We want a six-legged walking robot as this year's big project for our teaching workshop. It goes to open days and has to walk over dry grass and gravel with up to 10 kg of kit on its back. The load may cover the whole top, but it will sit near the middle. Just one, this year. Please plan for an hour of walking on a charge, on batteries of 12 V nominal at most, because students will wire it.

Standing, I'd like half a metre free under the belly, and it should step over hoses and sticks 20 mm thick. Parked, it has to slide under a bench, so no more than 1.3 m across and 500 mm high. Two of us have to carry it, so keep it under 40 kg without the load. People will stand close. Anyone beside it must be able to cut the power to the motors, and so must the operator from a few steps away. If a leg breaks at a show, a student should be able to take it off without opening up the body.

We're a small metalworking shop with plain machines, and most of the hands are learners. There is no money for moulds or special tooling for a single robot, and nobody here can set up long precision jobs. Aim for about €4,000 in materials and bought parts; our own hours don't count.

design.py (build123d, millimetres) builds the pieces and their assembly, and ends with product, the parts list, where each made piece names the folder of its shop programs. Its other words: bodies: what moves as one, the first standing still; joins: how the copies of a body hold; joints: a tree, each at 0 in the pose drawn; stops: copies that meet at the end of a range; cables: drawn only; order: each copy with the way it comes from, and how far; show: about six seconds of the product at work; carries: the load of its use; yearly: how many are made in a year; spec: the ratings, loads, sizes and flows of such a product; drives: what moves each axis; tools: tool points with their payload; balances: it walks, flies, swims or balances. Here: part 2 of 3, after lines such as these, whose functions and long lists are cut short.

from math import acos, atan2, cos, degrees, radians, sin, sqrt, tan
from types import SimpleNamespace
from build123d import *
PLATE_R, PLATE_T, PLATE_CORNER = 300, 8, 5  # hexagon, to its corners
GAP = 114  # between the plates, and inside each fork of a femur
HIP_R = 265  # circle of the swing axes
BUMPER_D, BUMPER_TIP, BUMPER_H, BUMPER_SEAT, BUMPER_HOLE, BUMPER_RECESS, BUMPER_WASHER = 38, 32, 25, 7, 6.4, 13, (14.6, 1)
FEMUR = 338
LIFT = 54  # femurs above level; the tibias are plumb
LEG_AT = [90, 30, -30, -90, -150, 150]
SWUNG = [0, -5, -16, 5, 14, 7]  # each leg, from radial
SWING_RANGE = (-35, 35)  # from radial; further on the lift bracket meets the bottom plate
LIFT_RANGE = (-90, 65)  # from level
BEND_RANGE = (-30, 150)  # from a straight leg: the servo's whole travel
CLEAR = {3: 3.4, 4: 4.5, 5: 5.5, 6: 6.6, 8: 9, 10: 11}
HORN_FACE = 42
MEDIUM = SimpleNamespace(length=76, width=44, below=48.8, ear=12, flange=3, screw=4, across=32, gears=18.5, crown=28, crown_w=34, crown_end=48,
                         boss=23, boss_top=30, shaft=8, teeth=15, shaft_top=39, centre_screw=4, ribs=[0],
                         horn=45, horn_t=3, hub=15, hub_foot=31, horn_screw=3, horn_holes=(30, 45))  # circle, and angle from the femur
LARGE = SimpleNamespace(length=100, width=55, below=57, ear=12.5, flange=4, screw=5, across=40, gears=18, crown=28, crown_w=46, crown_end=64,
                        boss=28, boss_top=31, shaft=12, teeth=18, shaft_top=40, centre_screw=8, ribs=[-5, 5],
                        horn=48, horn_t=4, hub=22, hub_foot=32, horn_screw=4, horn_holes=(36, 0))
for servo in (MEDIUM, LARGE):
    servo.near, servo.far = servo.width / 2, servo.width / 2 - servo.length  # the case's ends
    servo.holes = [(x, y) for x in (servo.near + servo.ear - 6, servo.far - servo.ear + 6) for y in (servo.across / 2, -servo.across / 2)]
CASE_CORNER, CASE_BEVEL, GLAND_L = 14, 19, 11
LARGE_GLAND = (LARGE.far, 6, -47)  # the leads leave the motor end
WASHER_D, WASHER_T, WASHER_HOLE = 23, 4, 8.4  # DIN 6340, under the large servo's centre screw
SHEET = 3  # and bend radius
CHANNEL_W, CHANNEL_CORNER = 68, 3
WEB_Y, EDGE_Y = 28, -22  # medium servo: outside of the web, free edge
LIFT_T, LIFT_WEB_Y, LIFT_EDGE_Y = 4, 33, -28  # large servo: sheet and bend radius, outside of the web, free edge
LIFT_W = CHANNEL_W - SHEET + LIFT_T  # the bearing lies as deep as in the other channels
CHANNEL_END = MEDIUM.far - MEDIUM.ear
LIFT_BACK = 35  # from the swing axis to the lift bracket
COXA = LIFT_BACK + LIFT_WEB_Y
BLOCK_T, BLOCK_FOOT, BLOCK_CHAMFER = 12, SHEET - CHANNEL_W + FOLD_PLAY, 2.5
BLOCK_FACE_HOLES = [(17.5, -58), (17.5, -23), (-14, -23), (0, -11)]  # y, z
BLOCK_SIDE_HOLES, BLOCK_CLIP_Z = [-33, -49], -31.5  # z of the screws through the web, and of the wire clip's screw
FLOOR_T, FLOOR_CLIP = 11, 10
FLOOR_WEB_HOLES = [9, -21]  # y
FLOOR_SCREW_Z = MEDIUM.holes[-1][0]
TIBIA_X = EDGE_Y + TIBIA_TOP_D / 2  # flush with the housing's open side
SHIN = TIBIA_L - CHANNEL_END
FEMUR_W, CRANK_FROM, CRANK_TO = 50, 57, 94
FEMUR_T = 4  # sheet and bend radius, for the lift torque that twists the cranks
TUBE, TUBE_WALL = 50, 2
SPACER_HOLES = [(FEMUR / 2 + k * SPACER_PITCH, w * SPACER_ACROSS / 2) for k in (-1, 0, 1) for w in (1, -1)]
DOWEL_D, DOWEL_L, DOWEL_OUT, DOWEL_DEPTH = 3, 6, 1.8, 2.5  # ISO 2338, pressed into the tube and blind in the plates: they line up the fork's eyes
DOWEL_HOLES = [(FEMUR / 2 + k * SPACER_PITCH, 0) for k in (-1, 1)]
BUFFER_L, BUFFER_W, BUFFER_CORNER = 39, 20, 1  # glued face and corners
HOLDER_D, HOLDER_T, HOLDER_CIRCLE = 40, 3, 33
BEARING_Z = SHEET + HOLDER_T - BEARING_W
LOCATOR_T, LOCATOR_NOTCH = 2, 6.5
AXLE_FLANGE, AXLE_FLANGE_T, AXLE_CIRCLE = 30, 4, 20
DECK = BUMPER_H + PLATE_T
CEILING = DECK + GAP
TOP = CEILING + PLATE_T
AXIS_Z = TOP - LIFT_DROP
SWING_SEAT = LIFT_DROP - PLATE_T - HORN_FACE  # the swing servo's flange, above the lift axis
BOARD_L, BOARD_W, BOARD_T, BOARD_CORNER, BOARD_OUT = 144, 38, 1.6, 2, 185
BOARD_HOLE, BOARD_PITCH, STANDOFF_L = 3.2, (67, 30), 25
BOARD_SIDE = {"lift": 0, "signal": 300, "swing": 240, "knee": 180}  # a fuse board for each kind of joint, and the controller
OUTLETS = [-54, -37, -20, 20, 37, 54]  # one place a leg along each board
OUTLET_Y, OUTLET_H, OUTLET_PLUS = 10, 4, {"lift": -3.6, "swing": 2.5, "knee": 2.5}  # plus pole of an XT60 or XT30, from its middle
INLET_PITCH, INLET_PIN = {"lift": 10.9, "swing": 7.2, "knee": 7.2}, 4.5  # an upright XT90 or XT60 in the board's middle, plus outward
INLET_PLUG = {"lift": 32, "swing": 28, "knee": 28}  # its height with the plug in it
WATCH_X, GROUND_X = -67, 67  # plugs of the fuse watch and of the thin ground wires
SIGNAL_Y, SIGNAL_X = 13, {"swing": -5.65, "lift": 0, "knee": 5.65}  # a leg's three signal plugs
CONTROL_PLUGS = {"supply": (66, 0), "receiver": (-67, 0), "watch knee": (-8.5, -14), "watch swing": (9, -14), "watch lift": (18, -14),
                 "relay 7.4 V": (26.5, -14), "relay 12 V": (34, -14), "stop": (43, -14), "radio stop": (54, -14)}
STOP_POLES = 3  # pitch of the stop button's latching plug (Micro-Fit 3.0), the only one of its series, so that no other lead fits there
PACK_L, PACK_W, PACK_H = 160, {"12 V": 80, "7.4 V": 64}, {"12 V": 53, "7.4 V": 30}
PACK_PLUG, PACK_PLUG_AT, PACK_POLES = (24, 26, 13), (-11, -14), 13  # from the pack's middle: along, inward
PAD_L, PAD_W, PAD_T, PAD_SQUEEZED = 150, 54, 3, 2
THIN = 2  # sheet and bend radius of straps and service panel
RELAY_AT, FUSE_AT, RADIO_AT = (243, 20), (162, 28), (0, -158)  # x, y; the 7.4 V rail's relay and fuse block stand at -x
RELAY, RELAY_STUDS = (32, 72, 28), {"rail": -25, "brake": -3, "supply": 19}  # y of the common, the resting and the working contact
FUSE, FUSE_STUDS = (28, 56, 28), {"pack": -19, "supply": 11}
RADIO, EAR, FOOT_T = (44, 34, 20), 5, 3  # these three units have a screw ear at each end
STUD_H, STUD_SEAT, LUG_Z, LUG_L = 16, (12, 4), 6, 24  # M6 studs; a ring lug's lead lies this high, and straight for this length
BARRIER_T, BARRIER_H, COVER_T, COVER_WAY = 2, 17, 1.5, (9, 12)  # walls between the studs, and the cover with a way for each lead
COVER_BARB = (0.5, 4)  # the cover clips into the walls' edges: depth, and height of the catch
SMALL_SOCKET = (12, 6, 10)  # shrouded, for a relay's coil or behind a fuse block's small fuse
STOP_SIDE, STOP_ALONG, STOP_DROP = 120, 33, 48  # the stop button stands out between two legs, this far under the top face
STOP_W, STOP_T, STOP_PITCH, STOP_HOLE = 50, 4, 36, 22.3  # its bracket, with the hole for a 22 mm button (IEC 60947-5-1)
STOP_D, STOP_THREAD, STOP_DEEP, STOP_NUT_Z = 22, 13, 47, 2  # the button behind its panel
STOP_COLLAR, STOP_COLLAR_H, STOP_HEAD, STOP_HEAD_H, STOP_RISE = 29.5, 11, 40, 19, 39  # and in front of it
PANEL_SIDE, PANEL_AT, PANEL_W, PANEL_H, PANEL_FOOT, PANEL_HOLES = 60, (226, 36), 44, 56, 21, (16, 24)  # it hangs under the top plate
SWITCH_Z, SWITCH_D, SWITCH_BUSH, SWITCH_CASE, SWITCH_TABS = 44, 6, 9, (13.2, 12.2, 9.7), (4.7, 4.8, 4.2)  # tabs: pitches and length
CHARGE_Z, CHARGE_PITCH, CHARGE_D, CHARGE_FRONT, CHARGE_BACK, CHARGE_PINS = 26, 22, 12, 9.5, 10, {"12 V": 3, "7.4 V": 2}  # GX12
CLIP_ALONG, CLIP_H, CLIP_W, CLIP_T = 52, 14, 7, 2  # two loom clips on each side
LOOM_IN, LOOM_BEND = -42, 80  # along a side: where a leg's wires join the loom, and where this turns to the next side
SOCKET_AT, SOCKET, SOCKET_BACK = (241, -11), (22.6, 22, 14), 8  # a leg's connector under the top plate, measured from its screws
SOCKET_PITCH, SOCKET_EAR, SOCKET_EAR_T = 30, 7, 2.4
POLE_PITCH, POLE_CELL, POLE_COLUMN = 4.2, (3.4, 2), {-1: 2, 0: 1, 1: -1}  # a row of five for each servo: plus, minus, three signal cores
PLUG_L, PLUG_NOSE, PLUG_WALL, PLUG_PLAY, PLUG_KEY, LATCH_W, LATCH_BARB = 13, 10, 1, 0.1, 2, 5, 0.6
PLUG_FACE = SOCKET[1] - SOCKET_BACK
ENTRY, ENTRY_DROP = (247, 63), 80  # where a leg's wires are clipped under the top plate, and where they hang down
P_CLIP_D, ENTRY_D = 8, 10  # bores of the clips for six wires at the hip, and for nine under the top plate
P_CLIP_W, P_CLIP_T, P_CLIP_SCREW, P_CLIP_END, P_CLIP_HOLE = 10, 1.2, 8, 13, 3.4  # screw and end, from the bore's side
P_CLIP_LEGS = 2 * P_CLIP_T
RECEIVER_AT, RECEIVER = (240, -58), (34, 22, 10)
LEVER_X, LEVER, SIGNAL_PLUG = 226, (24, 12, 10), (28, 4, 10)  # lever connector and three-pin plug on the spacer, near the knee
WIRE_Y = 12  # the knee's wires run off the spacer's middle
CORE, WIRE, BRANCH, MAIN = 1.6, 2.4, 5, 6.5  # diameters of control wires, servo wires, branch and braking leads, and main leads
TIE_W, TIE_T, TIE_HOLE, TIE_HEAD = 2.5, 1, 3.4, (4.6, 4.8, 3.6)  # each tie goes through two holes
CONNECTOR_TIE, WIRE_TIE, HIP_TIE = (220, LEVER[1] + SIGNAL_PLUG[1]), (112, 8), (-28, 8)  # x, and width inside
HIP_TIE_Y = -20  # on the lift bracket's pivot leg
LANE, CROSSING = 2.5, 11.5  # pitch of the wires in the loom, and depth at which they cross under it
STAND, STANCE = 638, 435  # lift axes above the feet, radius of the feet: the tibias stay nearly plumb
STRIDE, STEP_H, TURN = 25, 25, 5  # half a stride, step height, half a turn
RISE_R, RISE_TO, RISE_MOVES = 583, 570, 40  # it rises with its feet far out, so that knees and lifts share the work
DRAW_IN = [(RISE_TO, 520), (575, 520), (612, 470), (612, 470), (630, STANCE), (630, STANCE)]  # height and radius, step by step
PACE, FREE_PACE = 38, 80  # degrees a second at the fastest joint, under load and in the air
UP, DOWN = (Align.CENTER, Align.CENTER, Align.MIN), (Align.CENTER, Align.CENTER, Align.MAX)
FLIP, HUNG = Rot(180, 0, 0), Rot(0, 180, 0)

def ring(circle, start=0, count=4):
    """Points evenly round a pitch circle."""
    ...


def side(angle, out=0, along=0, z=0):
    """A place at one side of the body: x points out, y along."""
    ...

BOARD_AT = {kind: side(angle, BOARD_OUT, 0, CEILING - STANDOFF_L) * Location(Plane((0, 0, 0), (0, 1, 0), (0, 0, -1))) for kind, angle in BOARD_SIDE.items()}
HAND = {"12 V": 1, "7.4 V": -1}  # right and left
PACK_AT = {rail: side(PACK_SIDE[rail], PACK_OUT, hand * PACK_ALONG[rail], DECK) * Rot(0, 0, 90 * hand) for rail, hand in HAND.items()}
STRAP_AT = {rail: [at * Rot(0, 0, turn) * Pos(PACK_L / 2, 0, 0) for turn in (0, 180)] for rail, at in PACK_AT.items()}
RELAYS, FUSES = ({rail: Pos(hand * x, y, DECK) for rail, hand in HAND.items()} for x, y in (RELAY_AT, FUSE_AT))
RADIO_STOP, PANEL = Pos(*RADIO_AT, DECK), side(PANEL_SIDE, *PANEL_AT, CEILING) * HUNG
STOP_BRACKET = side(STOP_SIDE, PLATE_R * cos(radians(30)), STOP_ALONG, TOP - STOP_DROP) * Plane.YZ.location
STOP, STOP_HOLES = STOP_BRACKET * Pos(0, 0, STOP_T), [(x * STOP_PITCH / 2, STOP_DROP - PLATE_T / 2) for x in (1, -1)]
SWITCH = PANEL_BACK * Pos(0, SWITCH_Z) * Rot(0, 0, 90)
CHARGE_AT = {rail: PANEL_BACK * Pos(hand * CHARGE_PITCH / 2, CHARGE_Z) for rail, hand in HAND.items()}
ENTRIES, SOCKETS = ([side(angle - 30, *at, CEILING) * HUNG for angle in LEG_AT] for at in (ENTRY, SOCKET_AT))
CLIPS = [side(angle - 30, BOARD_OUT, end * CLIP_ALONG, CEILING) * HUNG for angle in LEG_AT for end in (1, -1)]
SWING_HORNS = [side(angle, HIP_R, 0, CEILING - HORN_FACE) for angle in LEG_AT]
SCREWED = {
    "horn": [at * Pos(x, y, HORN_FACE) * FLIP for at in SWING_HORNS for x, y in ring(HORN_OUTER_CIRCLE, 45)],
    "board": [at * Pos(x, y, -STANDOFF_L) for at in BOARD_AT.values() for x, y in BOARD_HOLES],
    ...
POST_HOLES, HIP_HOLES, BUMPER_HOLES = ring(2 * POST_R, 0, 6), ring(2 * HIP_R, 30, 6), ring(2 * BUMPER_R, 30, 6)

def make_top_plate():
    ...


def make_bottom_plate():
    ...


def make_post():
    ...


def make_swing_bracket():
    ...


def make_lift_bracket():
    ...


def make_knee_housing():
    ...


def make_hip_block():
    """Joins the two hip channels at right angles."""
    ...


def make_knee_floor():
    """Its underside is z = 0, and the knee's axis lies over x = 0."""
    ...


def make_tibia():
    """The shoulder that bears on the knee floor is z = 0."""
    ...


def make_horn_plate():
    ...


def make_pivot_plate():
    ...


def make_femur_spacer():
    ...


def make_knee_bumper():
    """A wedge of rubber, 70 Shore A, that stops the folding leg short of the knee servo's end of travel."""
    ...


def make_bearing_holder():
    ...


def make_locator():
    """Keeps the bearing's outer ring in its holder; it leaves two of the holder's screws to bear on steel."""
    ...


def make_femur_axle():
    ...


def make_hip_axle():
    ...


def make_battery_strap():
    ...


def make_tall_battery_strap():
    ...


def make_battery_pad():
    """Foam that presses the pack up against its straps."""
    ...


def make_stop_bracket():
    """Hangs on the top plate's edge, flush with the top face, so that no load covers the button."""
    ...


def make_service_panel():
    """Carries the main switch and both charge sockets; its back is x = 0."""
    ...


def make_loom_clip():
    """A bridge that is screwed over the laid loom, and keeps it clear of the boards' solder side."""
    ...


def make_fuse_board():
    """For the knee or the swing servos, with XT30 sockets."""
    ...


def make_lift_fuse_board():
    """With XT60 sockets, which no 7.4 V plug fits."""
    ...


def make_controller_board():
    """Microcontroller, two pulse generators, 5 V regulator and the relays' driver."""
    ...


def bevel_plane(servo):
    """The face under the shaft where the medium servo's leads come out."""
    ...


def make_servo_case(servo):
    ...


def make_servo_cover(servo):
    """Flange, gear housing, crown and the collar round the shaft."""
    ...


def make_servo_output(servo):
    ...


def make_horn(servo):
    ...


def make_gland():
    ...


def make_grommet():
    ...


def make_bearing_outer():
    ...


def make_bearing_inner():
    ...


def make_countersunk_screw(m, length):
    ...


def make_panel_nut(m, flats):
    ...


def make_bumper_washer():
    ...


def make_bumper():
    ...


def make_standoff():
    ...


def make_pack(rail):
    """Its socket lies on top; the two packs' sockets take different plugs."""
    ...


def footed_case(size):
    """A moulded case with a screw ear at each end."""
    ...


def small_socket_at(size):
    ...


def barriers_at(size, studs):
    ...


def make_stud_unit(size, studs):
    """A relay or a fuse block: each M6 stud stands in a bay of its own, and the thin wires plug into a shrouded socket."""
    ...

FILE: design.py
def terminal_cover(size, studs, ways):
    """It clips onto its unit's barriers; only the ways that leads use are broken out, each at x, y."""
    length, wall, (barb, catch) = size[1] - SMALL_SOCKET[1], size[0] / 2 - COVER_T, COVER_BARB
    with BuildPart() as cover:
        with BuildSketch(Plane.XY.offset(size[2])):
            with Locations((0, (length - size[1]) / 2)):
                RectangleRounded(size[0], length, 2)
        extrude(amount=BARRIER_H + COVER_T)
        offset(amount=-COVER_T, openings=cover.faces().sort_by(Axis.Z)[0])
        chamfer(cover.edges().group_by(Axis.Z)[-1], 0.5)
        with BuildSketch(*[Plane(at, (1, 0, 0), (0, -1, 0)) for at in barriers_at(size, studs)]):
            Polygon((wall, 0), (wall, catch), (wall - barb, catch), align=None)
            mirror(about=Plane.YZ)
        extrude(amount=BARRIER_T / 2, both=True)
        with Locations(*[(x, y, size[2]) for x, y in ways]):
            Box(COVER_WAY[0], *COVER_WAY, align=UP, mode=Mode.SUBTRACT)
    return cover.part


def make_relay_cover(rail):
    inward = -HAND[rail] * RELAY[0] / 2
    return terminal_cover(RELAY, RELAY_STUDS, [(0, -RELAY[1] / 2), (inward, RELAY_STUDS["brake"]), (inward, RELAY_STUDS["supply"])])


def make_fuse_cover(rail):
    outward = HAND[rail] * FUSE[0] / 2
    return terminal_cover(FUSE, FUSE_STUDS, [(-outward, FUSE_STUDS["pack"]), (outward, FUSE_STUDS["supply"])])


def make_radio_stop():
    case = footed_case(RADIO)
    with BuildPart() as receiver:
        add(case)
        chamfer(receiver.edges().group_by(Axis.Z)[-1], 1)
    return receiver.part


def make_main_switch():
    """Its case seats behind the panel at z = 0."""
    with BuildPart() as switch:
        Box(*SWITCH_CASE, align=DOWN)
        Cylinder(SWITCH_D / 2, SWITCH_BUSH, align=UP)
        with Locations((0, 0, -SWITCH_CASE[2])), GridLocations(*SWITCH_TABS[:2], 3, 2):
            Box(0.8, 2, SWITCH_TABS[2], align=DOWN)
    return switch.part


def make_switch_lever():
    with BuildPart() as lever:
        with Locations(Pos(0, 0, SWITCH_BUSH - 1) * Rot(0, -8, 0)):
            Cone(1, 1.4, 11, align=UP)
        split(bisect_by=Plane.XY.offset(SWITCH_BUSH))
        fillet(lever.edges().filter_by(GeomType.CIRCLE).sort_by(Axis.Z)[-1], 1)
    return lever.part


def make_charge_socket(rail):
    """Its flange seats behind the panel at z = 0; the number of pins keys it to its charger."""
    with BuildPart() as socket:
        Cylinder(CHARGE_D / 2, CHARGE_FRONT, align=UP)
        Cylinder(7.5, 2, align=DOWN)
        Cylinder(CHARGE_D / 2, 6.5, align=DOWN)
        with Locations((0, 0, 1)):
            Cylinder(4.8, CHARGE_FRONT, align=UP, mode=Mode.SUBTRACT)
        with Locations((0, 0, -CHARGE_BACK)), PolarLocations(2.7, CHARGE_PINS[rail]):
            Cylinder(0.5, CHARGE_BACK + CHARGE_FRONT - 2, align=UP)
    return socket.part


def make_p_clip(bore):
    """Drawn closed; the wires run along y."""
    r = bore / 2
    with BuildPart() as clip:
        with BuildSketch(Plane.XZ):
            Rectangle(r + P_CLIP_END, P_CLIP_LEGS, align=(Align.MIN, Align.MIN))
            with Locations((0, r + P_CLIP_T)):
                Circle(r + P_CLIP_T)
                Circle(r, mode=Mode.SUBTRACT)
        extrude(amount=P_CLIP_W / 2, both=True)
        fillet(clip.edges().filter_by(Axis.Z).group_by(Axis.X)[-1], 0.4 * P_CLIP_W)
        with Locations((r + P_CLIP_SCREW, 0)):
            Hole(P_CLIP_HOLE / 2)
    return clip.part


def connector_section(y, inset):
    """The leg connector's section at y; it points along -y, and the nose has one corner cut off as a key."""
    with BuildSketch(Plane.XZ.offset(-y), mode=Mode.PRIVATE) as section:
        with Locations((0, SOCKET[2] / 2)):
            Rectangle(SOCKET[0] - 2 * inset, SOCKET[2] - 2 * inset)
        if inset >= PLUG_WALL:
            chamfer(section.vertices().group_by(Axis.Y)[0].sort_by(Axis.X)[0], PLUG_KEY)
    return section.sketch


def pole_cells(y):
    with BuildSketch(Plane.XZ.offset(-y), mode=Mode.PRIVATE) as cells:
        with Locations((0, SOCKET[2] / 2)), GridLocations(POLE_PITCH, POLE_PITCH, 5, 3):
            Rectangle(POLE_CELL[0], POLE_CELL[0])
    return cells.sketch


def make_leg_socket():
    """The loom's half, with a screw ear on each side."""
    with BuildPart() as socket:
        extrude(connector_section(PLUG_FACE, 0), SOCKET[1])
        extrude(connector_section(PLUG_FACE, PLUG_WALL), PLUG_NOSE, mode=Mode.SUBTRACT)
        extrude(pole_cells(-SOCKET_BACK), -POLE_CELL[1], mode=Mode.SUBTRACT)
        with BuildSketch():
            SlotCenterToCenter(SOCKET_PITCH, SOCKET_EAR)
            with GridLocations(SOCKET_PITCH, 0, 2, 1):
                Circle(CLEAR[3] / 2, mode=Mode.SUBTRACT)
        extrude(amount=SOCKET_EAR_T)
        with BuildSketch(Plane.YZ):  # catch, with its lead-in
            with Locations((PLUG_FACE - 4, SOCKET[2])):
                Polygon((0, 0), (4, 0), (1, 2 * LATCH_BARB), (0, 2 * LATCH_BARB), align=None)
        extrude(amount=LATCH_W / 2, both=True)
    return socket.part


def make_leg_plug():
    """The leg's half, in the socket's frame."""
    back, arm, hook = PLUG_FACE + PLUG_L, 2 * LATCH_BARB + PLUG_PLAY, -4 - PLUG_PLAY
    with BuildPart() as plug:
        extrude(connector_section(back, PLUG_PLAY), PLUG_L)
        extrude(connector_section(PLUG_FACE, PLUG_WALL + PLUG_PLAY), PLUG_NOSE - PLUG_PLAY)
        extrude(pole_cells(back), POLE_CELL[1], mode=Mode.SUBTRACT)
        with BuildSketch(Plane.YZ):  # latch
            with Locations((PLUG_FACE, SOCKET[2])):
                Polygon((PLUG_L, -PLUG_PLAY), (PLUG_L, arm + 1), (hook - 2.5, arm + 1), (hook - 2.5, arm), (hook - 1, LATCH_BARB), (hook, LATCH_BARB), (hook, arm),
                        (PLUG_L - 2, arm), (PLUG_L - 2, -PLUG_PLAY), align=None)
        extrude(amount=LATCH_W / 2, both=True)
    return plug.part


def make_receiver():
    with BuildPart() as receiver:
        Box(*RECEIVER, align=DOWN)
        fillet(receiver.edges().filter_by(Axis.Z), 2)
    return receiver.part


def make_lever_connector():
    with BuildPart() as connector:
        Box(*LEVER, align=UP)
        with Locations((LEVER[0] / 4, 0, LEVER[2])), GridLocations(0, LEVER[1] / 2, 1, 2):
            Box(LEVER[0] / 2 - 2, 4, 1.5, align=UP)  # levers
    return connector.part


def make_signal_plug():
    """A mated pair, standing on edge."""
    with BuildPart() as plug:
        Box(*SIGNAL_PLUG, align=UP)
        chamfer(plug.edges().filter_by(Axis.X).group_by(Axis.Z)[-1], 0.5)
    return plug.part


def make_cable_tie(width, height, wall):
    """Drawn closed through a wall and over what lies on it."""
    with BuildPart() as tie:
        with BuildSketch(Plane.YZ):
            with Locations((0, (height - wall) / 2)):
                RectangleRounded(width + 2 * TIE_T, height + wall + 2 * TIE_T, TIE_T)
                Rectangle(width, height + wall, mode=Mode.SUBTRACT)
        extrude(amount=TIE_W / 2, both=True)
        with Locations((0, 0, height)):
            Box(*TIE_HEAD, align=UP)
    return tie.part


def make_stop_body():
    with BuildPart() as body:
        Cylinder(STOP_COLLAR / 2, STOP_COLLAR_H, align=UP)
        fillet(body.edges().group_by(Axis.Z)[-1], 1.2)
        Cylinder(STOP_D / 2, STOP_THREAD, align=DOWN)
        with Locations((0, 0, STOP_COLLAR_H)):
            Cylinder(9.15, 12, mode=Mode.SUBTRACT)
    return body.part


def make_stop_head():
    with BuildPart() as head:
        with Locations((0, 0, STOP_RISE)):
            Cylinder(STOP_HEAD / 2, STOP_HEAD_H, align=DOWN)
        fillet(head.edges().group_by(Axis.Z)[-1], STOP_HEAD_H / 2)
        with Locations((0, 0, STOP_COLLAR_H - 0.8)):
            Cylinder(9, STOP_RISE - STOP_COLLAR_H - 2, align=UP)
    return head.part


def make_stop_nut():
    with BuildPart() as nut:
        with Locations((0, 0, -STOP_NUT_Z)):
            Cylinder(14.5, 6, align=DOWN)
            with PolarLocations(14.5, 12):
                Hole(1.4)
            Hole(STOP_D / 2)
    return nut.part


def make_stop_contacts():
    with BuildPart() as contacts:
        with Locations((0, 0, -STOP_THREAD)):
            Box(STOP_COLLAR, STOP_COLLAR, 6, align=DOWN)
        with Locations((0, 0, -STOP_THREAD - 6)), GridLocations(10, 0, 2, 1):
            Box(9.7, 38, STOP_DEEP - STOP_THREAD - 6, align=DOWN)
        with GridLocations(10, 38, 2, 2), Locations((0, 0, 8 - STOP_DEEP)):
            Box(4.5, 12, 4.5, mode=Mode.SUBTRACT)  # wire entries
    return contacts.part


# ---- Frames of each leg: x outward, y to the horns' side, z up
LEGS = range(1, 7)
HIP = {n: side(LEG_AT[n - 1], HIP_R, 0, AXIS_Z) * Rot(0, 0, SWUNG[n - 1]) for n in LEGS}
THIGH = {n: HIP[n] * Pos(COXA, 0, 0) * Rot(0, -LIFT, 0) for n in LEGS}
KNEE = {n: THIGH[n] * Pos(FEMUR, 0, 0) * Rot(0, LIFT, 0) for n in LEGS}
FORK_Y = CHANNEL_W / 2 + HORN_FACE - GAP / 2  # the femur's middle plane
X, Y, Z = Vector(1, 0, 0), Vector(0, 1, 0), Vector(0, 0, 1)


def facing(origin, z_dir, x_dir=X):
    return Plane(origin, x_dir, z_dir).location


HIP_CLIP = facing((LIFT_BACK - BLOCK_T / 2 - P_CLIP_D / 2 - P_CLIP_SCREW, EDGE_Y, SWING_SEAT + BLOCK_CLIP_Z), -Y)  # on the hip block's side


def way(frame, direction):
    """A direction of a frame, in the body's coordinates."""
    return (frame * Pos(direction)).position - frame.position


def spot(frame, *point):
    return (frame * Pos(*point)).position


def rounded(vector):
    return [round(v, 4) for v in vector]


# ---- Where every copy sits, the link that carries it, and the step that brings it in
PLACES, BODIES = {}, {"body": []}


def place(piece, link, *spots):
    names = []
    for at in spots:
        PLACES.setdefault(piece, []).append(at)
        names.append(f"{piece}-{len(PLACES[piece])}")
    BODIES.setdefault(link, []).extend(names)
    return names


def put(copies, frame=None, direction=None, travel=30):
    return {"put": copies, "from": rounded(way(frame, direction)), "travel": travel} if frame else {"put": copies}


def on(frame, points, z=0, turn=Location()):
    return [frame * Pos(x, y, z) * turn for x, y in points]


JOINS, DRIVES, JOINTS = [], [], []


def fit_pivot(seat, link, other, output):
    """Holder, bearing and locator in the channel of the servo at seat; the inner ring turns with the other link."""
    at = seat * Pos(0, 0, -CHANNEL_W)
    holder, outer = place("Bearing holder", link, at), place("Bearing outer ring", link, at * Pos(0, 0, BEARING_Z))
    JOINS.append([outer[0], holder[0], "press"])
    inner = place("Bearing inner ring", other, output * Pos(0, 0, BEARING_Z - CHANNEL_W))
    return [put(holder, seat, Z, 80), put(outer + inner, seat, Z, 80),
            put(place("Holder screw", link, *on(at, ring(HOLDER_CIRCLE, 135, 2), SHEET + HOLDER_T)), seat, Z, 80),
            put(place("Locator", link, at * Pos(0, 0, SHEET + HOLDER_T)), seat, Z, 80),
            put(place("Locator screw", link, *on(at, ring(HOLDER_CIRCLE, 45, 2), SHEET + HOLDER_T + LOCATOR_T)), seat, Z, 80)]


def fit_servo(servo, joint, seat, link, other, output):
    """It slides into its notch from the channel's open side; its screws are tightened last, once the axle has lined it up."""
    size, torque = ("Medium", 9.7) if servo is MEDIUM else ("Large", 39)  # N m at stall, at 7.4 and 12 V; a third of it is held for long
    case, cover, shaft = place(f"{size} servo case", link, seat), place(f"{size} servo cover", link, seat), place(f"{size} servo output", other, output)
    lead = place("Medium servo gland", link, seat * bevel_plane(servo).location) if servo is MEDIUM else place("Large servo grommet", link, seat * facing(LARGE_GLAND, -X, Y))
    DRIVES.append({"joint": joint, "by": [cover[0], shaft[0]], "rated": round(torque / 3, 1), "peak": torque, "speed": 105, "brake": False})
    return [put(case + cover + shaft + lead, seat, -Y, 80), put(place(f"{size} servo screw", link, *on(seat, servo.holes, servo.flange)), seat, Z, 50)]

def build_leg(n):
    """The groups in which leg n is built on the bench; hip and knee slide into the femur's forks, and out again."""
    hip, thigh, knee, (h, f, t) = HIP[n], THIGH[n], KNEE[n], (f"{link} {n}" for link in ("hip", "femur", "tibia"))
    swing_seat = hip * Pos(0, 0, SWING_SEAT)
    lift_seat, knee_seat = hip * facing((COXA, CHANNEL_W / 2, 0), Y, -Z), knee * facing((0, CHANNEL_W / 2, 0), Y, Z)
    swing_out, lift_out, knee_out = SWING_HORNS[n - 1], *(thigh * facing((x, CHANNEL_W / 2, 0), Y) for x in (0, FEMUR))
    horn_side, pivot_side = thigh * facing((0, FORK_Y + TUBE / 2, 0), Y), thigh * facing((0, FORK_Y - TUBE / 2, 0), -Y)
    floor = knee * Pos(0, 0, CHANNEL_END)
    lift_bracket, hip_tie = place("Lift bracket", h, lift_seat), place("Hip tie", h, lift_seat * Pos(HIP_TIE[0], HIP_TIE_Y, LIFT_T - LIFT_W) * Rot(0, 0, 90))
    JOINS.append([hip_tie[0], lift_bracket[0], "tie"])
    hip_steps = [
        put(place("Swing bracket", h, swing_seat)), *fit_pivot(swing_seat, h, "body", swing_out),
        put(place("Hip block", h, swing_seat), hip, X),
        put(place("Channel screw", h, *[swing_seat * facing((LIFT_BACK - BLOCK_T / 2, WEB_Y, z), Y) for z in BLOCK_SIDE_HOLES]), hip, Y),
        put(lift_bracket, hip, X),
        put(place("Channel screw", h, *[swing_seat * facing((LIFT_BACK + LIFT_T, y, z), X, Y) for y, z in BLOCK_FACE_HOLES]), hip, X, 80),
        *fit_pivot(lift_seat, h, f, lift_out), {"put": hip_tie, "in_place": "tied"},
        *fit_servo(MEDIUM, f"swing {n}", swing_seat, h, "body", swing_out), *fit_servo(LARGE, f"lift {n}", lift_seat, h, f, lift_out),
        put(place("Wire clip", h, hip * HIP_CLIP), hip, -Y), put(place("Wire clip screw", h, hip * HIP_CLIP * Pos(P_CLIP_D / 2 + P_CLIP_SCREW, 0, P_CLIP_LEGS)), hip, -Y),
        put(place("Large horn", f, lift_out), hip, Y)]
    knee_steps = [
        put(place("Knee floor", t, floor)), put(place("Tibia", t, floor * Pos(TIBIA_X, 0, 0)), knee, -Z),
        put(place("Tibia screw", t, floor * Pos(TIBIA_X, 0, FLOOR_T)), knee, Z, 40),
        put(place("Knee housing", t, knee_seat), knee, X, 60),
        put(place("Channel screw", t, *[knee * facing((WEB_Y, y, FLOOR_SCREW_Z), X, Y) for y in FLOOR_WEB_HOLES]), knee, X),
        *fit_pivot(knee_seat, t, f, knee_out),
        *fit_servo(MEDIUM, f"knee {n}", knee_seat, t, f, knee_out),
        put(place("Medium horn", f, knee_out), knee, Y)]
    axles = [at * Pos(0, 0, HORN_FACE - GAP - FEMUR_T) for at in (lift_out, knee_out)]
    spacer = place("Femur spacer", f, thigh * Pos(0, FORK_Y, 0))
    on_top = lambda x, y=0: thigh * Pos(x, FORK_Y + WIRE_Y + y, TUBE / 2)
    plugs = place("Lever connector", f, on_top(LEVER_X, -SIGNAL_PLUG[1] / 2)) + place("Signal plug", f, on_top(LEVER_X, LEVER[1] / 2))
    ties = place("Connector tie", f, on_top(CONNECTOR_TIE[0])) + place("Wire tie", f, on_top(WIRE_TIE[0]))
    JOINS.extend([*[[ties[0], plug, "tie"] for plug in plugs], *[[tie, spacer[0], "tie"] for tie in ties]])
    femur_steps, outside = [put(spacer)], HORN_FACE + FEMUR_T
    for plate, at in (("Horn plate", horn_side), ("Pivot plate", pivot_side)):
        nuts, dowels = place("Spacer nut", f, *on(at, SPACER_HOLES)), place("Spacer dowel", f, *on(at, DOWEL_HOLES, DOWEL_OUT - DOWEL_L))
        JOINS.extend([*[[nut, spacer[0], "stake"] for nut in nuts], *[[dowel, spacer[0], "press"] for dowel in dowels]])
        femur_steps += [put(nuts + dowels, at, Z), put(place(plate, f, at), at, Z), put(place("Spacer screw", f, *on(at, SPACER_HOLES, FEMUR_T)), at, Z, 50)]
    bumper = place("Knee bumper", f, thigh * facing((FEMUR, BUFFER_W / 2, 0), -Y))
    JOINS.append([bumper[0], spacer[0], "glue"])
    femur_steps.append(put(bumper, thigh, -Z))
    leg_steps = [
        put([f"@hip {n}"]), put([f"@femur {n}"], thigh, X, 110),
        put(place("Large horn screw", f, *on(lift_out, ring(*LARGE.horn_holes), outside)), hip, Y),
        put(place("Horn washer", f, lift_out * Pos(0, 0, outside)), hip, Y),
        put(place("Large centre screw", f, lift_out * Pos(0, 0, outside + WASHER_T)), hip, Y),
        put([f"@knee {n}"], thigh, X, 130),
        put(place("Medium horn screw", f, *on(knee_out, ring(*MEDIUM.horn_holes), outside)) + place("Medium centre screw", f, knee_out * Pos(0, 0, HORN_FACE)), hip, Y),
        put(place("Femur axle", f, *axles), hip, -Y),
        put(place("Femur axle screw", f, *[s for at in axles for s in on(at, ring(AXLE_CIRCLE), -AXLE_FLANGE_T, FLIP)]), hip, -Y),
        put(plugs[:1], thigh, Z), put(plugs[1:], thigh, Z), {"put": ties, "in_place": "tied"}]
    across, bend = rounded(way(hip, -Y)), 90 + LIFT
    JOINTS.extend([
        {"name": f"swing {n}", "type": "hinge", "on": "body", "moves": h, "at": rounded(hip.position), "axis": [0, 0, 1], "range": [a - SWUNG[n - 1] for a in SWING_RANGE]},
        {"name": f"lift {n}", "type": "hinge", "on": h, "moves": f, "at": rounded(thigh.position), "axis": across, "range": [a - LIFT for a in LIFT_RANGE]},
        {"name": f"knee {n}", "type": "hinge", "on": f, "moves": t, "at": rounded(knee.position), "axis": across, "range": [bend - a for a in BEND_RANGE[::-1]]}])
    return [{"group": f"hip {n}", "steps": hip_steps}, {"group": f"knee {n}", "steps": knee_steps}, {"group": f"femur {n}", "steps": femur_steps}, {"group": f"leg {n}", "steps": leg_steps}]


def build_body():
    """Built on the top plate, which lies on its back: the loom is laid open, and clips and boards go on over it. Each leg goes singly onto
    its horn, in full view, and is plugged in. The deck is wired on the bench, with every lug bolted and covered before the packs are
    plugged in; it closes the body, and only plugs join it to the boards.

    A leg comes out with both plates in place: its plug and wire clip, its axle, its centre screw, and four hexagon heads by spanner.
    """
    here, b, belly = Location(), "body", DECK - PLATE_T
    raised = lambda kind, z: [at * Pos(0, 0, z) for at in SCREWED[kind]]
    axles = [at * Pos(0, 0, HORN_FACE - GAP - PLATE_T) for at in SWING_HORNS]
    bottom, pads = place("Bottom plate", b, Pos(0, 0, belly)), place("Battery pad", b, *PACK_AT.values())
    top, receiver = place("Top plate", b, Pos(0, 0, CEILING)), place("Receiver", b, side(BOARD_SIDE["signal"], *RECEIVER_AT, CEILING))
    sockets, plugs = place("Leg socket", b, *SOCKETS), place("Leg plug", b, *SOCKETS)
    JOINS.extend([[receiver[0], top[0], "glue"], *[[pad, bottom[0], "glue"] for pad in pads]])
    units = place("Relay", b, *RELAYS.values()) + place("Main fuse", b, *FUSES.values())
    covers = [copy for kind, places in (("Relay", RELAYS), ("Fuse", FUSES)) for rail, at in places.items() for copy in place(f"{kind} cover {rail}", b, at)]
    JOINS.extend([clipped, fixed, "snap"] for clipped, fixed in zip(plugs + covers, sockets + units))
    stop = [
        put(place("Stop bracket", b, STOP_BRACKET)), put(place("Stop button body", b, STOP) + place("Stop button head", b, STOP), STOP, Z),
        put(place("Stop button nut", b, STOP * Pos(0, 0, STOP_NUT_Z - STOP_T)), STOP, -Z, 20), put(place("Stop button contacts", b, STOP), STOP, -Z)]
    panel = [
        put(place("Service panel", b, PANEL)),
        put(place("Main switch", b, SWITCH) + place("Main switch lever", b, SWITCH) + [copy for rail, at in CHARGE_AT.items() for copy in place(f"Charge socket {rail}", b, at)], PANEL, X, 40),
        put(place("Main switch nut", b, SWITCH * Pos(0, 0, THIN)) + place("Charge socket nut", b, *[at * Pos(0, 0, THIN) for at in CHARGE_AT.values()]), PANEL, -X)]
    deck = [
        put(bottom), put(place("Belly foot", b, *on(here, BUMPER_HOLES, belly)) + place("Belly foot washer", b, *on(here, BUMPER_HOLES, belly)), here, -Z),
        put(place("Belly foot screw", b, *on(here, BUMPER_HOLES, belly - BUMPER_SEAT, FLIP)), here, -Z),
        put(pads, here, Z), put([copy for rail, at in PACK_AT.items() for copy in place(f"Battery {rail}", b, at * Pos(0, 0, PAD_SQUEEZED))], here, Z),
        put(place("Battery strap", b, *STRAP_AT["7.4 V"]) + place("Tall battery strap", b, *STRAP_AT["12 V"]), here, Z, 80),
        put(units + place("Radio stop", b, RADIO_STOP), here, Z, 80),
        put(place("Deck screw", b, *raised("strap", THIN), *raised("unit", FOOT_T)), here, Z, 100), put(covers, here, Z, 50)]
    steps = [
        {"group": "stop", "steps": stop}, {"group": "panel", "steps": panel}, {"group": "deck", "steps": deck},
        put(top), put(place("Medium horn", b, *SWING_HORNS), here, -Z), put(place("Swing horn screw", b, *raised("horn", MEDIUM.horn_t)), here, -Z),
        put(sockets + receiver, here, -Z), put(place("Leg socket screw", b, *raised("socket", SOCKET_EAR_T)), here, -Z),
        put(place("Loom clip", b, *CLIPS), here, -Z), put(place("Loom clip screw", b, *raised("clip", CLIP_H + CLIP_T)), here, -Z),
        put(place("Standoff", b, *SCREWED["board"]), here, -Z),
        put(place("Lift fuse board", b, BOARD_AT["lift"]) + place("Fuse board", b, BOARD_AT["swing"], BOARD_AT["knee"]) + place("Controller board", b, BOARD_AT["signal"]), here, -Z),
        put(["@panel"], here, -Z, 60), put(place("Board screw", b, *raised("board", STANDOFF_L + BOARD_T), *raised("panel", THIN)), here, -Z, 60)]
    for n, horn, plug, at in zip(LEGS, SWING_HORNS, plugs, SOCKETS):
        steps += [{"put": [f"@leg {n}"], "path": [rounded(-12 * Z), rounded(way(HIP[n], 150 * X))]}, put(place("Medium centre screw", b, horn * Pos(0, 0, HORN_FACE)), here, Z),
                  put([plug], at, Y, 15)]
    return steps + [
        put(place("Leg wire clip", b, *ENTRIES), here, -Z), put(place("Wire clip screw", b, *raised("entry", P_CLIP_LEGS)), here, -Z),
        put(["@stop"], STOP, Z, 60), put(place("Stop bracket screw", b, *raised("stop", STOP_T)), STOP, Z),
        put(place("Post", b, *on(here, POST_HOLES, DECK)), here, -Z), put(place("Post screw", b, *on(here, POST_HOLES, TOP)), here, Z),
        put(["@deck"], here, -Z, 120), put(place("Post screw", b, *on(here, POST_HOLES, belly, FLIP)), here, -Z),
        put(place("Hip axle", b, *axles), here, -Z),
        put(place("Hip axle screw", b, *[s for at in axles for s in on(at, ring(AXLE_CIRCLE), -AXLE_FLANGE_T, FLIP)]), here, -Z)]


ORDER = [group for n in LEGS for group in build_leg(n)] + build_body()


# ---- Wiring
# 12 V rail:  3S pack (11.1 V, 12.6 V when full, 22 Ah, 150 A) - main fuse 100 A - relay 150 A - XT90 - lift fuse board (90 A) - a 7.5 A fuse
#             and an XT60 for each lift servo's red and black wires. A servo takes 5 A at its rating and 15 A at stall; all six, 90 A.
#             Walking with 10 kg takes 14 to 17 A with coils and logic: 80 % of the pack last 1.05 h or more.
# 7.4 V rail: 2S pack (15 Ah, 150 A) - main fuse 100 A - relay 150 A - an XT60 each - knee and swing fuse boards (60 A each) - a 5 A fuse and
#             an XT30 for each servo's red and black wires. A servo takes 3.3 A at its rating and 10 A at stall; all twelve, 120 A, which the
#             main fuse bears for minutes. Walking with 10 kg takes 10 A at most: 80 % of the pack last 1.2 h.
#             Packs, inlets and outlets differ between the rails. A thin wire between two fuse boards joins the grounds.
# Studs:      only relays and fuse blocks have any, each in its own bay under a cover. Minus leads are spliced in the packs' plugs.
# Legs:       each has one latching connector with five poles for each servo (15 A a pole); the loom behind it stays in the body.
# Stall:      a blade fuse passes a servo's starting current, and opens within 5 s of a stall. Diodes behind each board's six fuses pull
#             its watch line low if one outlet is dead; the controller then stands still on its sound legs, until the operator has set a
#             stand under the belly. The lines also show a welded relay.
# Main switch: a 3 A fuse in each pack's fuse block feeds one of its poles. On: 12 V to the controller, and the 7.4 V pack to its sense
#             input; it reads both levels. Off: each pack to its charge socket (2.5 A). It is switched off seated.
# Sitting:    on command, with a low pack or without the receiver's signal, the controller steps the feet out and sits down under power.
# 5 V rail:   step-down module on the controller board (1 A), for the microcontroller, both pulse generators, the receiver and the
#             servos' signal side.
# Signals:    each servo holds its own driver and potentiometer, and its three-core lead has a plug of its own on the controller, which
#             starts the servos one by one. The receiver sends on one serial line. There are no fans or other sensors.
# Stop:       the button's two NC contacts and the radio stop's contact lie in series with both relay coils, which the controller switches
#             on the low side; it reads the loop, and waits for a new start. The operator carries the radio stop's button, which is not
#             drawn, and stays outside the legs. The servos have no brakes: a dropped relay cuts its rail off the pack and shorts it, so
#             that the motors brake through their drivers' diodes. From the walking stance the legs then fold until the tibias meet the knee
#             bumpers, at 0.6 to 0.8 m/s on an ordinary floor; these stop them at 148 degrees. With its feet set out it sinks onto the belly feet.
# Main leads are 10 mm2, branch and braking leads 6 mm2, servo power 1.5 mm2 and control wires 0.5 mm2, all in silicone. Cables of several
# cores are drawn as one round cable; on boards, packs and studs each ends in a plug or ring lug, which is drawn as a straight run
def cable(d, finish, corners):
    """Straight from corner to corner (link, place), and round each with four diameters' radius, or with the one given third."""
    spots = [corner[1] for corner in corners]
    runs = [b - a for a, b in zip(spots, spots[1:])]
    wanted = [0, *[(*corner, 4 * d)[2] * tan(radians(a.get_angle(b) / 2)) for corner, a, b in zip(corners[1:], runs, runs[1:])], 0]
    room = [min(1, (run.length - 0.2) / (a + b + 1e-9)) for run, a, b in zip(runs, wanted, wanted[1:])]
    through = [(corners[0][0], spots[0], runs[0])]
    for k in range(1, len(runs)):
        reach = wanted[k] * min(room[k - 1], room[k])
        through += [(corners[k][0], spots[k] + run.normalized() * (reach * end), run) for run, end in ((runs[k - 1], -1), (runs[k], 1)) if reach > 0.1]
    through.append((corners[-1][0], spots[-1], runs[-1]))
    return {"d": d, "finish": finish, "through": [[link, rounded(at), rounded(run.normalized())] for link, at, run in through]}


def corners_in(link, frame, *points):
    """Points x, y, z of a frame, each with its bend radius if it has one."""
    return [(link, spot(frame, *point[:3]), *point[3:]) for point in points]


def under(angle, *points):
    """Points out, along and depth below the top plate, at one side."""
    return corners_in("body", side(angle, 0, 0, CEILING), *[(out, along, -depth, *more) for out, along, depth, *more in points])


def loom(column, level, start, goal):
    """In one lane of the loom, from one (side, along) round to another; it joins and leaves at the crossing depth."""
    out, depth, turn = BOARD_OUT + (column - 4) * LANE, (level + 0.5) * LANE, 1 if goal > start else -1
    corners = [(angle, turn * end * LOOM_BEND) for angle in range(start[0], goal[0] + turn, 60 * turn) for end in (-1, 1)][1:-1]
    return [*under(start[0], (out, start[1], CROSSING)), *[under(angle, (out, along, depth))[0] for angle, along in corners if (angle, along) not in (start, goal)], *under(goal[0], (out, goal[1], CROSSING))]


RED, BLACK, ORANGE = "red rubber", "black rubber", "orange rubber"
LEADS = {-1: RED, 0: BLACK, 1: ORANGE}  # plus, minus, signal lead
JOINT_KINDS, BOARD_FACE = ("swing", "lift", "knee"), STANDOFF_L + BOARD_T


def at_pole(n, kind, lead, *ys):
    """Points in line with one pole of leg n's connector."""
    return corners_in("body", SOCKETS[n - 1], *[(POLE_COLUMN[lead] * POLE_PITCH, y, SOCKET[2] / 2 + (JOINT_KINDS.index(kind) - 1) * POLE_PITCH) for y in ys])


def to_plug(n, kind, lead):
    """One wire of leg n: up from its hanging loop, through the body's clip as one of three by three, and into the leg's plug."""
    v, back = (JOINT_KINDS.index(kind) - 1) * LANE, PLUG_FACE + PLUG_L
    out, depth = ENTRY[0] + lead * LANE, ENTRY_D / 2 + P_CLIP_T + v
    corners = under(LEG_AT[n - 1] - 30, (out, ENTRY_DROP - v, GAP - 16 + v, 16), (out, ENTRY_DROP - v, depth), (out, ENTRY[1] - P_CLIP_W, depth))
    return corners + at_pole(n, kind, lead, back + 8, back - POLE_CELL[1])


def to_board(n, kind, lead):
    """The same wire on from the leg's socket: the shorter way round the loom, and into its own outlet."""
    row, start, board = JOINT_KINDS.index(kind), LEG_AT[n - 1] - 30, "signal" if lead == 1 else kind
    step = ((BOARD_SIDE[board] - start) // 60 + 2) % 6 - 2
    x, level = {1: (OUTLETS[0], 2), 2: (OUTLETS[1], 1), 3: (OUTLETS[2], 0), -2: (OUTLETS[3], 0), -1: (OUTLETS[4], 1), 0: (OUTLETS[5], 2)}[step]
    goal, leave = start + 60 * step, (abs(x) / 4 + 15) * (1 if x > 0 else -1)
    corners = at_pole(n, kind, lead, POLE_CELL[1] - SOCKET_BACK, -SOCKET_BACK - 11 - lead * LANE)
    if lead == 1:
        x, y = x + SIGNAL_X[kind], BOARD_OUT + SIGNAL_Y
        end = [(y + 26, x, CROSSING), (y + 19, x, BOARD_FACE + 20), (y, x, BOARD_FACE + 20), (y, x, BOARD_FACE)]
    else:
        x, y = x + OUTLET_PLUS[kind] * (1 if lead else -1), BOARD_OUT + OUTLET_Y
        end = [(y + 42, x, SOCKET[2] + WIRE), (y + 42, x, BOARD_FACE + OUTLET_H + 1), (y, x, BOARD_FACE + OUTLET_H)]
    return corners + loom(row if lead == 1 else 4 + 2 * row + lead, level, (start, LOOM_IN + (row - 1) * LANE), (goal, leave)) + under(goal, *end)


def servo_wires(n):
    """Each servo's three leads, side by side. They are held on both sides of each joint, and hang in a loop between."""
    hip, thigh, knee, (h, f, t) = HIP[n], THIGH[n], KNEE[n], (f"{link} {n}" for link in ("hip", "femur", "tibia"))
    gland, top, lane = bevel_plane(MEDIUM).from_local_coords((0, 0, GLAND_L)), (TUBE + WIRE) / 2, FORK_Y + WIRE_Y
    clip, wall = spot(HIP_CLIP, 0, 0, P_CLIP_D / 2 + P_CLIP_T), CHANNEL_W / 2 + LIFT_T - LIFT_W + WIRE / 2
    wires = []
    for k, finish in LEADS.items():
        e, g, y = k * LANE, k * 2, lane + k * LANE
        held = lambda row, z: [(clip.X + u, clip.Y + v, height) for u, v in [ring(P_CLIP_D - WIRE, 0, 6)[3 * row + k + 1]] for height in (z, -2 + v)]
        swing = corners_in(h, hip, (gland.X, g, gland.Z + SWING_SEAT), (gland.X + 8, g, gland.Z + SWING_SEAT - 8), (gland.X + 9 + e, -16, -5 + e), (22 + e, -34, -5 + e))
        lift = corners_in(h, hip, *[(COXA - LARGE_GLAND[1], CHANNEL_W / 2 + LARGE_GLAND[2] + g, z) for z in (2 - LARGE.far, 86)], *held(0, 86))
        shin = corners_in(t, knee, (g, CHANNEL_W / 2 + gland.Z, gland.X), (g, CHANNEL_W / 2 + gland.Z - 7, gland.X + 7), (e - 14, -22, 60), (e - 14, -10, 60))
        across, height = ((LEVER[1] / 2, SIGNAL_PLUG[2] / 2) if k == 1 else ((k + 0.5) * LEVER[1] / 2 - SIGNAL_PLUG[1] / 2, 4))
        plug = lambda *ends: corners_in(f, thigh, *[(LEVER_X + end * (SIGNAL_PLUG if k == 1 else LEVER)[0] / 2, lane + across, TUBE / 2 + height, 40) for end in ends])
        femur = corners_in(f, thigh, (WIRE_TIE[0] + 30, y, top, 40), (CRANK_TO - 10, y, top))
        loop = corners_in(h, hip, (112, 20 - e, -12 - e, 14), (124 - e, -14, -12 - e, 14), (124 - e, wall, e - HIP_TIE[0], 14), (50 - e, wall, e - HIP_TIE[0]), (50 - e, wall, 76 + e), *held(1, 76 + e))
        wires += [cable(WIRE, finish, corners + to_plug(n, kind, k)) for kind, corners in (("swing", swing), ("lift", lift), ("knee", plug(-1, -3) + femur + loop))]
        wires += [cable(WIRE, finish, to_board(n, kind, k)) for kind in JOINT_KINDS]
        lead = cable(WIRE, finish, shin)  # the knee servo's own, which arches freely over the fork to its plug
        lead["through"] += cable(WIRE, finish, corners_in(f, thigh, (LEVER_X + 34, lane + across, TUBE / 2 + height + 5)) + plug(1.8, 1))["through"]
        wires.append(lead)
    return wires


def inlet(kind, pole, height):
    """From a height over the deck straight up through the plug, to a fuse board's plus (1) or minus (-1) pin."""
    return under(BOARD_SIDE[kind], *[(BOARD_OUT + pole * INLET_PITCH[kind] / 2, 0, depth) for depth in (GAP - height, BOARD_FACE + INLET_PLUG[kind], BOARD_FACE)])


def supply_cables(rail):
    """Pack - main fuse - relay - inlet's plus, pack - inlet's minus, and the relay's resting contact - pack's minus.

    The lead from relay to inlet loops round the post, so that its plug can be pulled. The 7.4 V rail has two inlets.
    """
    b, hand, board = "body", HAND[rail], {"12 V": "lift", "7.4 V": "knee"}[rail]
    level, high, loop, plus = RELAY[2] + LUG_Z, PAD_SQUEEZED + PACK_H[rail] + PACK_PLUG[2] / 2, -50, BOARD_OUT + INLET_PITCH[board] / 2
    deck = lambda *points: corners_in(b, Pos(0, 0, DECK), *[(hand * x, *more) for x, *more in points])
    pack = lambda pole, reach, up=0: corners_in(b, PACK_AT[rail], *[(PACK_PLUG_AT[0] + PACK_PLUG[0] / 2 + x, hand * (PACK_PLUG_AT[1] + pole * PACK_POLES / 2), high + up) for x in (0, 16, reach)])
    lug = lambda at, stud, u, v, up=0: deck(*[(at[0] + u * k, at[1] + stud + v * k, level + up) for k in (0, LUG_L)])
    feed = lambda up: lug(RELAY_AT, RELAY_STUDS["rail"], 0, -1, up) + deck((RELAY_AT[0], loop, level + up))
    size, stacked = (MAIN, 0) if hand > 0 else (BRANCH, BRANCH / 2)  # two lugs lie back to back
    fuse_in, fuse_out, brake = FUSE_AT[1] + FUSE_STUDS["pack"], FUSE_AT[1] + FUSE_STUDS["supply"], RELAY_AT[1] + RELAY_STUDS["brake"]
    cables = [
        cable(MAIN, RED, pack(1, 33) + deck((115, -16, high + 6), (113, fuse_in, level)) + lug(FUSE_AT, FUSE_STUDS["pack"], -1, 0)[::-1]),
        cable(MAIN, RED, lug(FUSE_AT, FUSE_STUDS["supply"], 1, 0) + deck(((FUSE_AT[0] + RELAY_AT[0]) / 2, fuse_out + 3, level)) + lug(RELAY_AT, RELAY_STUDS["supply"], -1, 0)[::-1]),
        cable(size, RED, feed(-stacked) + deck((plus, loop, level - stacked)) + inlet(board, 1, level)),
        cable(size, BLACK, pack(-1, 50) + deck((173, -52, high + 3), (177, -32, level)) + inlet(board, -1, level)),
        cable(BRANCH, BLACK, lug(RELAY_AT, RELAY_STUDS["brake"], -1, 0) + deck((208, brake, level), (188, brake, 54), (152, brake, 54), (150, -45, high + 7)) + pack(-1, 36, 3)[::-1])]
    if hand < 0:  # on round the corner to the swing board
        cables += [cable(BRANCH, RED, feed(stacked) + deck((184, loop - 2, 44), (153, -105, 44)) + inlet("swing", 1, 44)),
                   cable(BRANCH, BLACK, pack(-1, 38) + deck((148, -101, 44)) + inlet("swing", -1, 44))]
    return cables

def control_cables():
    """The controller's wires lie in the loom's lowest level; each that goes down to the deck has a plug."""
    b, here, level, cables = "body", BOARD_SIDE["signal"], 3, []

    def from_controller(name, shift, column, angle, along):
        x, y = CONTROL_PLUGS[name]
        x, out, inside = x + shift, BOARD_OUT + y, BOARD_OUT - BOARD_W / 2 - 12
        along_here = min(max(x, 16), 38) if x > 0 else -16
        return under(here, (out, x, BOARD_FACE), (out, x, BOARD_FACE + 20), (inside, x, BOARD_FACE + 20), (inside, along_here, CROSSING)) + loom(column, level, (here, along_here), (angle, along))

    board_end = lambda angle, end, depth, k=0: under(angle, (160 + 2 * k, end * LOOM_BEND, CROSSING), (160 + 2 * k, end * LOOM_BEND, depth))
    end_plug = lambda angle, x, k=0: board_end(angle, x / abs(x), BOARD_FACE + 20, k) + under(angle, (BOARD_OUT + k * LANE, x, BOARD_FACE + 20), (BOARD_OUT + k * LANE, x, BOARD_FACE))
    small_plug = lambda at, size, x: corners_in(b, at * small_socket_at(size), (x, 0, 30), (x, 0, 0))
    tab = lambda row, pole, *reach: corners_in(b, SWITCH, *[(row * SWITCH_TABS[0], pole * SWITCH_TABS[1] / 2, -SWITCH_CASE[2] - SWITCH_TABS[2] - z) for z in reach])
    entry = lambda k, end, *reach: corners_in(b, STOP, *[(5 * k, end * (13 + out), 8 - STOP_DEEP) for out in reach])
    for (rail, hand), angle in zip(HAND.items(), (BOARD_SIDE["lift"], BOARD_SIDE["knee"])):
        at_switch = PANEL_AT[1] - hand * SWITCH_TABS[1] / 2
        for k, finish in ((1, RED), (-1, BLACK)):  # relay coil
            goal, along = angle or 360, hand * (45.5 + k)
            cables.append(cable(CORE, finish, from_controller(f"relay {rail}", k, 3 + k, goal, along) + under(goal, (248, along, 19)) + small_plug(RELAYS[rail], RELAY, 2 * k)))
        small_fuse = small_plug(FUSES[rail], FUSE, 0)[::-1] + board_end(angle, hand, 40, -2)[::-1]
        cables.append(cable(CORE, RED, small_fuse + loom(5, level, (angle, hand * LOOM_BEND), (PANEL_SIDE, at_switch)) + tab(0, -hand, 22, 0)))
        cables.append(cable(CORE, RED, from_controller("supply", 0, (1 - hand) / 2, PANEL_SIDE + 360, at_switch) + tab(1, -hand, 30, 0)))
        cup = lambda k, *reach: corners_in(b, CHARGE_AT[rail], *[(*ring(5.4, 0, CHARGE_PINS[rail])[k], -CHARGE_BACK - z) for z in reach])
        cables.append(cable(CORE, RED, tab(-1, -hand, 0, 9) + cup(0, 12, 0)))
        cables.append(cable(CORE, BLACK, cup(1, 0, 22) + loom(7, level, (PANEL_SIDE, PANEL_AT[1] - 8 * hand), (angle, LOOM_BEND)) + end_plug(angle, GROUND_X, 1)))
    for kind, column in (("lift", 6), ("swing", 8), ("knee", 5)):  # fuse watch, two cores
        angle = BOARD_SIDE[kind] or 360
        cables.append(cable(CORE, ORANGE, from_controller(f"watch {kind}", 0, column, angle, -LOOM_BEND) + end_plug(angle, WATCH_X)))
    lift, knee = BOARD_SIDE["lift"], BOARD_SIDE["knee"]  # the controller's ground, and the wire that joins the rails' grounds
    cables.append(cable(CORE, BLACK, from_controller("supply", 0, 3, lift + 360, LOOM_BEND) + end_plug(lift, GROUND_X, -1)))
    cables.append(cable(CORE, BLACK, end_plug(lift, GROUND_X)[::-1] + loom(3, level, (lift, LOOM_BEND), (knee, LOOM_BEND)) + end_plug(knee, GROUND_X)))
    x, y = CONTROL_PLUGS["radio stop"]
    radio = corners_in(b, RADIO_STOP, (13, 0, 44), (13, 0, RADIO[2]))
    cables.append(cable(WIRE, BLACK, under(here, (BOARD_OUT + y, x, BOARD_FACE), (BOARD_OUT + y, x, GAP - 44), (BOARD_OUT + y, -x, GAP - 44)) + radio))  # four cores
    (x, y), (out, along) = CONTROL_PLUGS["receiver"], RECEIVER_AT
    cables.append(cable(WIRE, ORANGE, under(here, (BOARD_OUT + y, x, BOARD_FACE), (BOARD_OUT + y, x, 52), (out, along + 8, 52), (out, along + 8, RECEIVER[2]))))
    for k in (1, -1):  # through one contact of the button, and back through the other
        cables.append(cable(CORE, RED, from_controller("stop", k * STOP_POLES / 2, (1 + k) / 2, STOP_SIDE, STOP_ALONG + 5 * k) + entry(k, 1, 15, 0)))
    return cables + [cable(CORE, RED, entry(1, -1, 0, 13) + entry(-1, -1, 13, 0))]


CABLES = [wire for n in LEGS for wire in servo_wires(n)] + [lead for rail in HAND for lead in supply_cables(rail)] + control_cables()


# It steps with one pair of opposite legs at a time. With 10 kg the walk asks 11 N m of a lift and 2.4 of a knee; the rise asks 14 and 6,
# and the first two steps 23 and 4.
def pose(height, pairs):
    """Joint values for three pairs of feet, each given as radius, forward, turned and raised."""
    values, shin, lean = {}, sqrt(SHIN**2 + TIBIA_X**2), degrees(atan2(-TIBIA_X, SHIN))
    for n in LEGS:
        radius, forward, turned, raised = pairs[n % 3]
        foot = spot(side(LEG_AT[n - 1], HIP_R).inverse(), *(side(LEG_AT[n - 1] + turned, radius).position + X * forward))
        out, down = foot.length - COXA, height - raised
        reach = sqrt(out**2 + down**2)
        lift = degrees(acos((FEMUR**2 + reach**2 - shin**2) / (2 * FEMUR * reach)) - atan2(down, out))
        inside = degrees(acos((FEMUR**2 + shin**2 - reach**2) / (2 * FEMUR * shin))) + lean
        values |= {f"swing {n}": degrees(atan2(foot.Y, foot.X)) - SWUNG[n - 1], f"lift {n}": lift - LIFT, f"knee {n}": inside - (90 - LIFT)}
    return {name: round(value, 2) for name, value in values.items()}


def gait():
    """Each pose, with the pace of the move that leads to it."""
    height, pairs = RISE_TO, [(RISE_R, 0, 0, 0)] * 3
    poses = [(pose(AXIS_Z, [(RISE_R - STEP_H, 0, 0, STEP_H / 2)] * 3), FREE_PACE), (pose(AXIS_Z, pairs), FREE_PACE)]
    poses += [(pose(AXIS_Z + (RISE_TO - AXIS_Z) * (k + 1) / RISE_MOVES, pairs), PACE) for k in range(RISE_MOVES)]
    steps = [(*step, 0, 0) for step in DRAW_IN] + [(STAND, STANCE, STRIDE, 0)] * 3 + [(STAND, STANCE, 0, TURN)] * 3
    for k, ((goal, *foot), (_, _, stride, turn)) in enumerate(zip(steps, steps[:1] + steps)):  # the body follows the step before
        moved = [(*foot, 0) if pair == k % 3 else (radius, forward - stride, turned - turn, 0) for pair, (radius, forward, turned, _) in enumerate(pairs)]
        halfway = [[(a + b) / 2 for a, b in zip(old, new)] for old, new in zip(pairs, moved)]
        for at, feet, pace in ((height, pairs, FREE_PACE), ((height + goal) / 2, halfway, PACE), (goal, moved, PACE)):  # straight up, then over with the body
            poses.append((pose(at, [(*spots[:3], STEP_H * (pair == k % 3)) for pair, spots in enumerate(feet)]), pace))
        poses.append((pose(goal, moved), FREE_PACE))  # and straight down
        height, pairs = goal, moved
    return poses


GAIT = gait()
SHOW = [{"move": values, "seconds": round(max(abs(value - before.get(name, 0)) for name, value in values.items()) / pace, 2), "steady": True}
        for (before, _), (values, pace) in zip([({}, 0)] + GAIT, GAIT)]


def copies(piece, shape):
    return [at * shape for at in PLACES[piece]]


if __name__ == "__main__":
    assembly = Compound(children=[
        *copies("Top plate", make_top_plate()),  # Top plate
        *copies("Bottom plate", make_bottom_plate()),  # Bottom plate
        *copies("Post", make_post()),  # Post
        *copies("Swing bracket", make_swing_bracket()),  # Swing bracket
        *copies("Hip block", make_hip_block()),  # Hip block
        *copies("Lift bracket", make_lift_bracket()),  # Lift bracket
        *copies("Horn plate", make_horn_plate()),  # Horn plate
        *copies("Pivot plate", make_pivot_plate()),  # Pivot plate
        *copies("Femur spacer", make_femur_spacer()),  # Femur spacer
        *copies("Knee bumper", make_knee_bumper()),  # Knee bumper
        *copies("Knee housing", make_knee_housing()),  # Knee housing
        *copies("Knee floor", make_knee_floor()),  # Knee floor
        *copies("Tibia", make_tibia()),  # Tibia
        *copies("Bearing holder", make_bearing_holder()),  # Bearing holder
        *copies("Locator", make_locator()),  # Locator
        *copies("Femur axle", make_femur_axle()),  # Femur axle
        *copies("Hip axle", make_hip_axle()),  # Hip axle
        *copies("Battery strap", make_battery_strap()),  # Battery strap
        *copies("Tall battery strap", make_tall_battery_strap()),  # Tall battery strap
        *copies("Battery pad", make_battery_pad()),  # Battery pad
        *copies("Stop bracket", make_stop_bracket()),  # Stop bracket
        *copies("Service panel", make_service_panel()),  # Service panel
        *copies("Loom clip", make_loom_clip()),  # Loom clip
        *copies("Fuse board", make_fuse_board()),  # Fuse board
        *copies("Lift fuse board", make_lift_fuse_board()),  # Lift fuse board
        *copies("Controller board", make_controller_board()),  # Controller board
        *copies("Medium servo case", make_servo_case(MEDIUM)),  # Medium servo case
        *copies("Medium servo cover", make_servo_cover(MEDIUM)),  # Medium servo cover
        *copies("Medium servo output", make_servo_output(MEDIUM)),  # Medium servo output
        *copies("Medium servo gland", make_gland()),  # Medium servo gland
        *copies("Medium horn", make_horn(MEDIUM)),  # Medium horn
        *copies("Large servo case", make_servo_case(LARGE)),  # Large servo case
        *copies("Large servo cover", make_servo_cover(LARGE)),  # Large servo cover
        *copies("Large servo output", make_servo_output(LARGE)),  # Large servo output
        *copies("Large servo grommet", make_grommet()),  # Large servo grommet
        *copies("Large horn", make_horn(LARGE)),  # Large horn
        *copies("Bearing outer ring", make_bearing_outer()),  # Bearing outer ring
        *copies("Bearing inner ring", make_bearing_inner()),  # Bearing inner ring
        *copies("Battery 12 V", make_pack("12 V")),  # Battery 12 V
        *copies("Battery 7.4 V", make_pack("7.4 V")),  # Battery 7.4 V
        *copies("Relay", make_stud_unit(RELAY, RELAY_STUDS)),  # Relay
        *copies("Relay cover 12 V", make_relay_cover("12 V")),  # Relay cover 12 V
        *copies("Relay cover 7.4 V", make_relay_cover("7.4 V")),  # Relay cover 7.4 V
        *copies("Main fuse", make_stud_unit(FUSE, FUSE_STUDS)),  # Main fuse
        *copies("Fuse cover 12 V", make_fuse_cover("12 V")),  # Fuse cover 12 V
        *copies("Fuse cover 7.4 V", make_fuse_cover("7.4 V")),  # Fuse cover 7.4 V
        *copies("Stop button body", make_stop_body()),  # Stop button body
        *copies("Stop button head", make_stop_head()),  # Stop button head
        *copies("Stop button nut", make_stop_nut()),  # Stop button nut
        *copies("Stop button contacts", make_stop_contacts()),  # Stop button contacts
        *copies("Receiver", make_receiver()),  # Receiver
        *copies("Radio stop", make_radio_stop()),  # Radio stop
        *copies("Main switch", make_main_switch()),  # Main switch
        *copies("Main switch lever", make_switch_lever()),  # Main switch lever
        *copies("Main switch nut", make_panel_nut(SWITCH_D, 8)),  # Main switch nut
        *copies("Charge socket 12 V", make_charge_socket("12 V")),  # Charge socket 12 V
        *copies("Charge socket 7.4 V", make_charge_socket("7.4 V")),  # Charge socket 7.4 V
        *copies("Charge socket nut", make_panel_nut(CHARGE_D, 14)),  # Charge socket nut
        *copies("Belly foot", make_bumper()),  # Belly foot
        *copies("Belly foot washer", make_bumper_washer()),  # Belly foot washer
        *copies("Lever connector", make_lever_connector()),  # Lever connector
        *copies("Signal plug", make_signal_plug()),  # Signal plug
        *copies("Connector tie", make_cable_tie(CONNECTOR_TIE[1], LEVER[2], TUBE_WALL)),  # Connector tie
        *copies("Wire tie", make_cable_tie(WIRE_TIE[1], WIRE, TUBE_WALL)),  # Wire tie
        *copies("Hip tie", make_cable_tie(HIP_TIE[1], WIRE, LIFT_T)),  # Hip tie
        *copies("Wire clip", make_p_clip(P_CLIP_D)),  # Wire clip
        *copies("Leg wire clip", make_p_clip(ENTRY_D)),  # Leg wire clip
        *copies("Leg socket", make_leg_socket()),  # Leg socket
        *copies("Leg plug", make_leg_plug()),  # Leg plug
        *copies("Standoff", make_standoff()),  # Standoff
        *copies("Post screw", make_countersunk_screw(6, 20)),  # Post screw
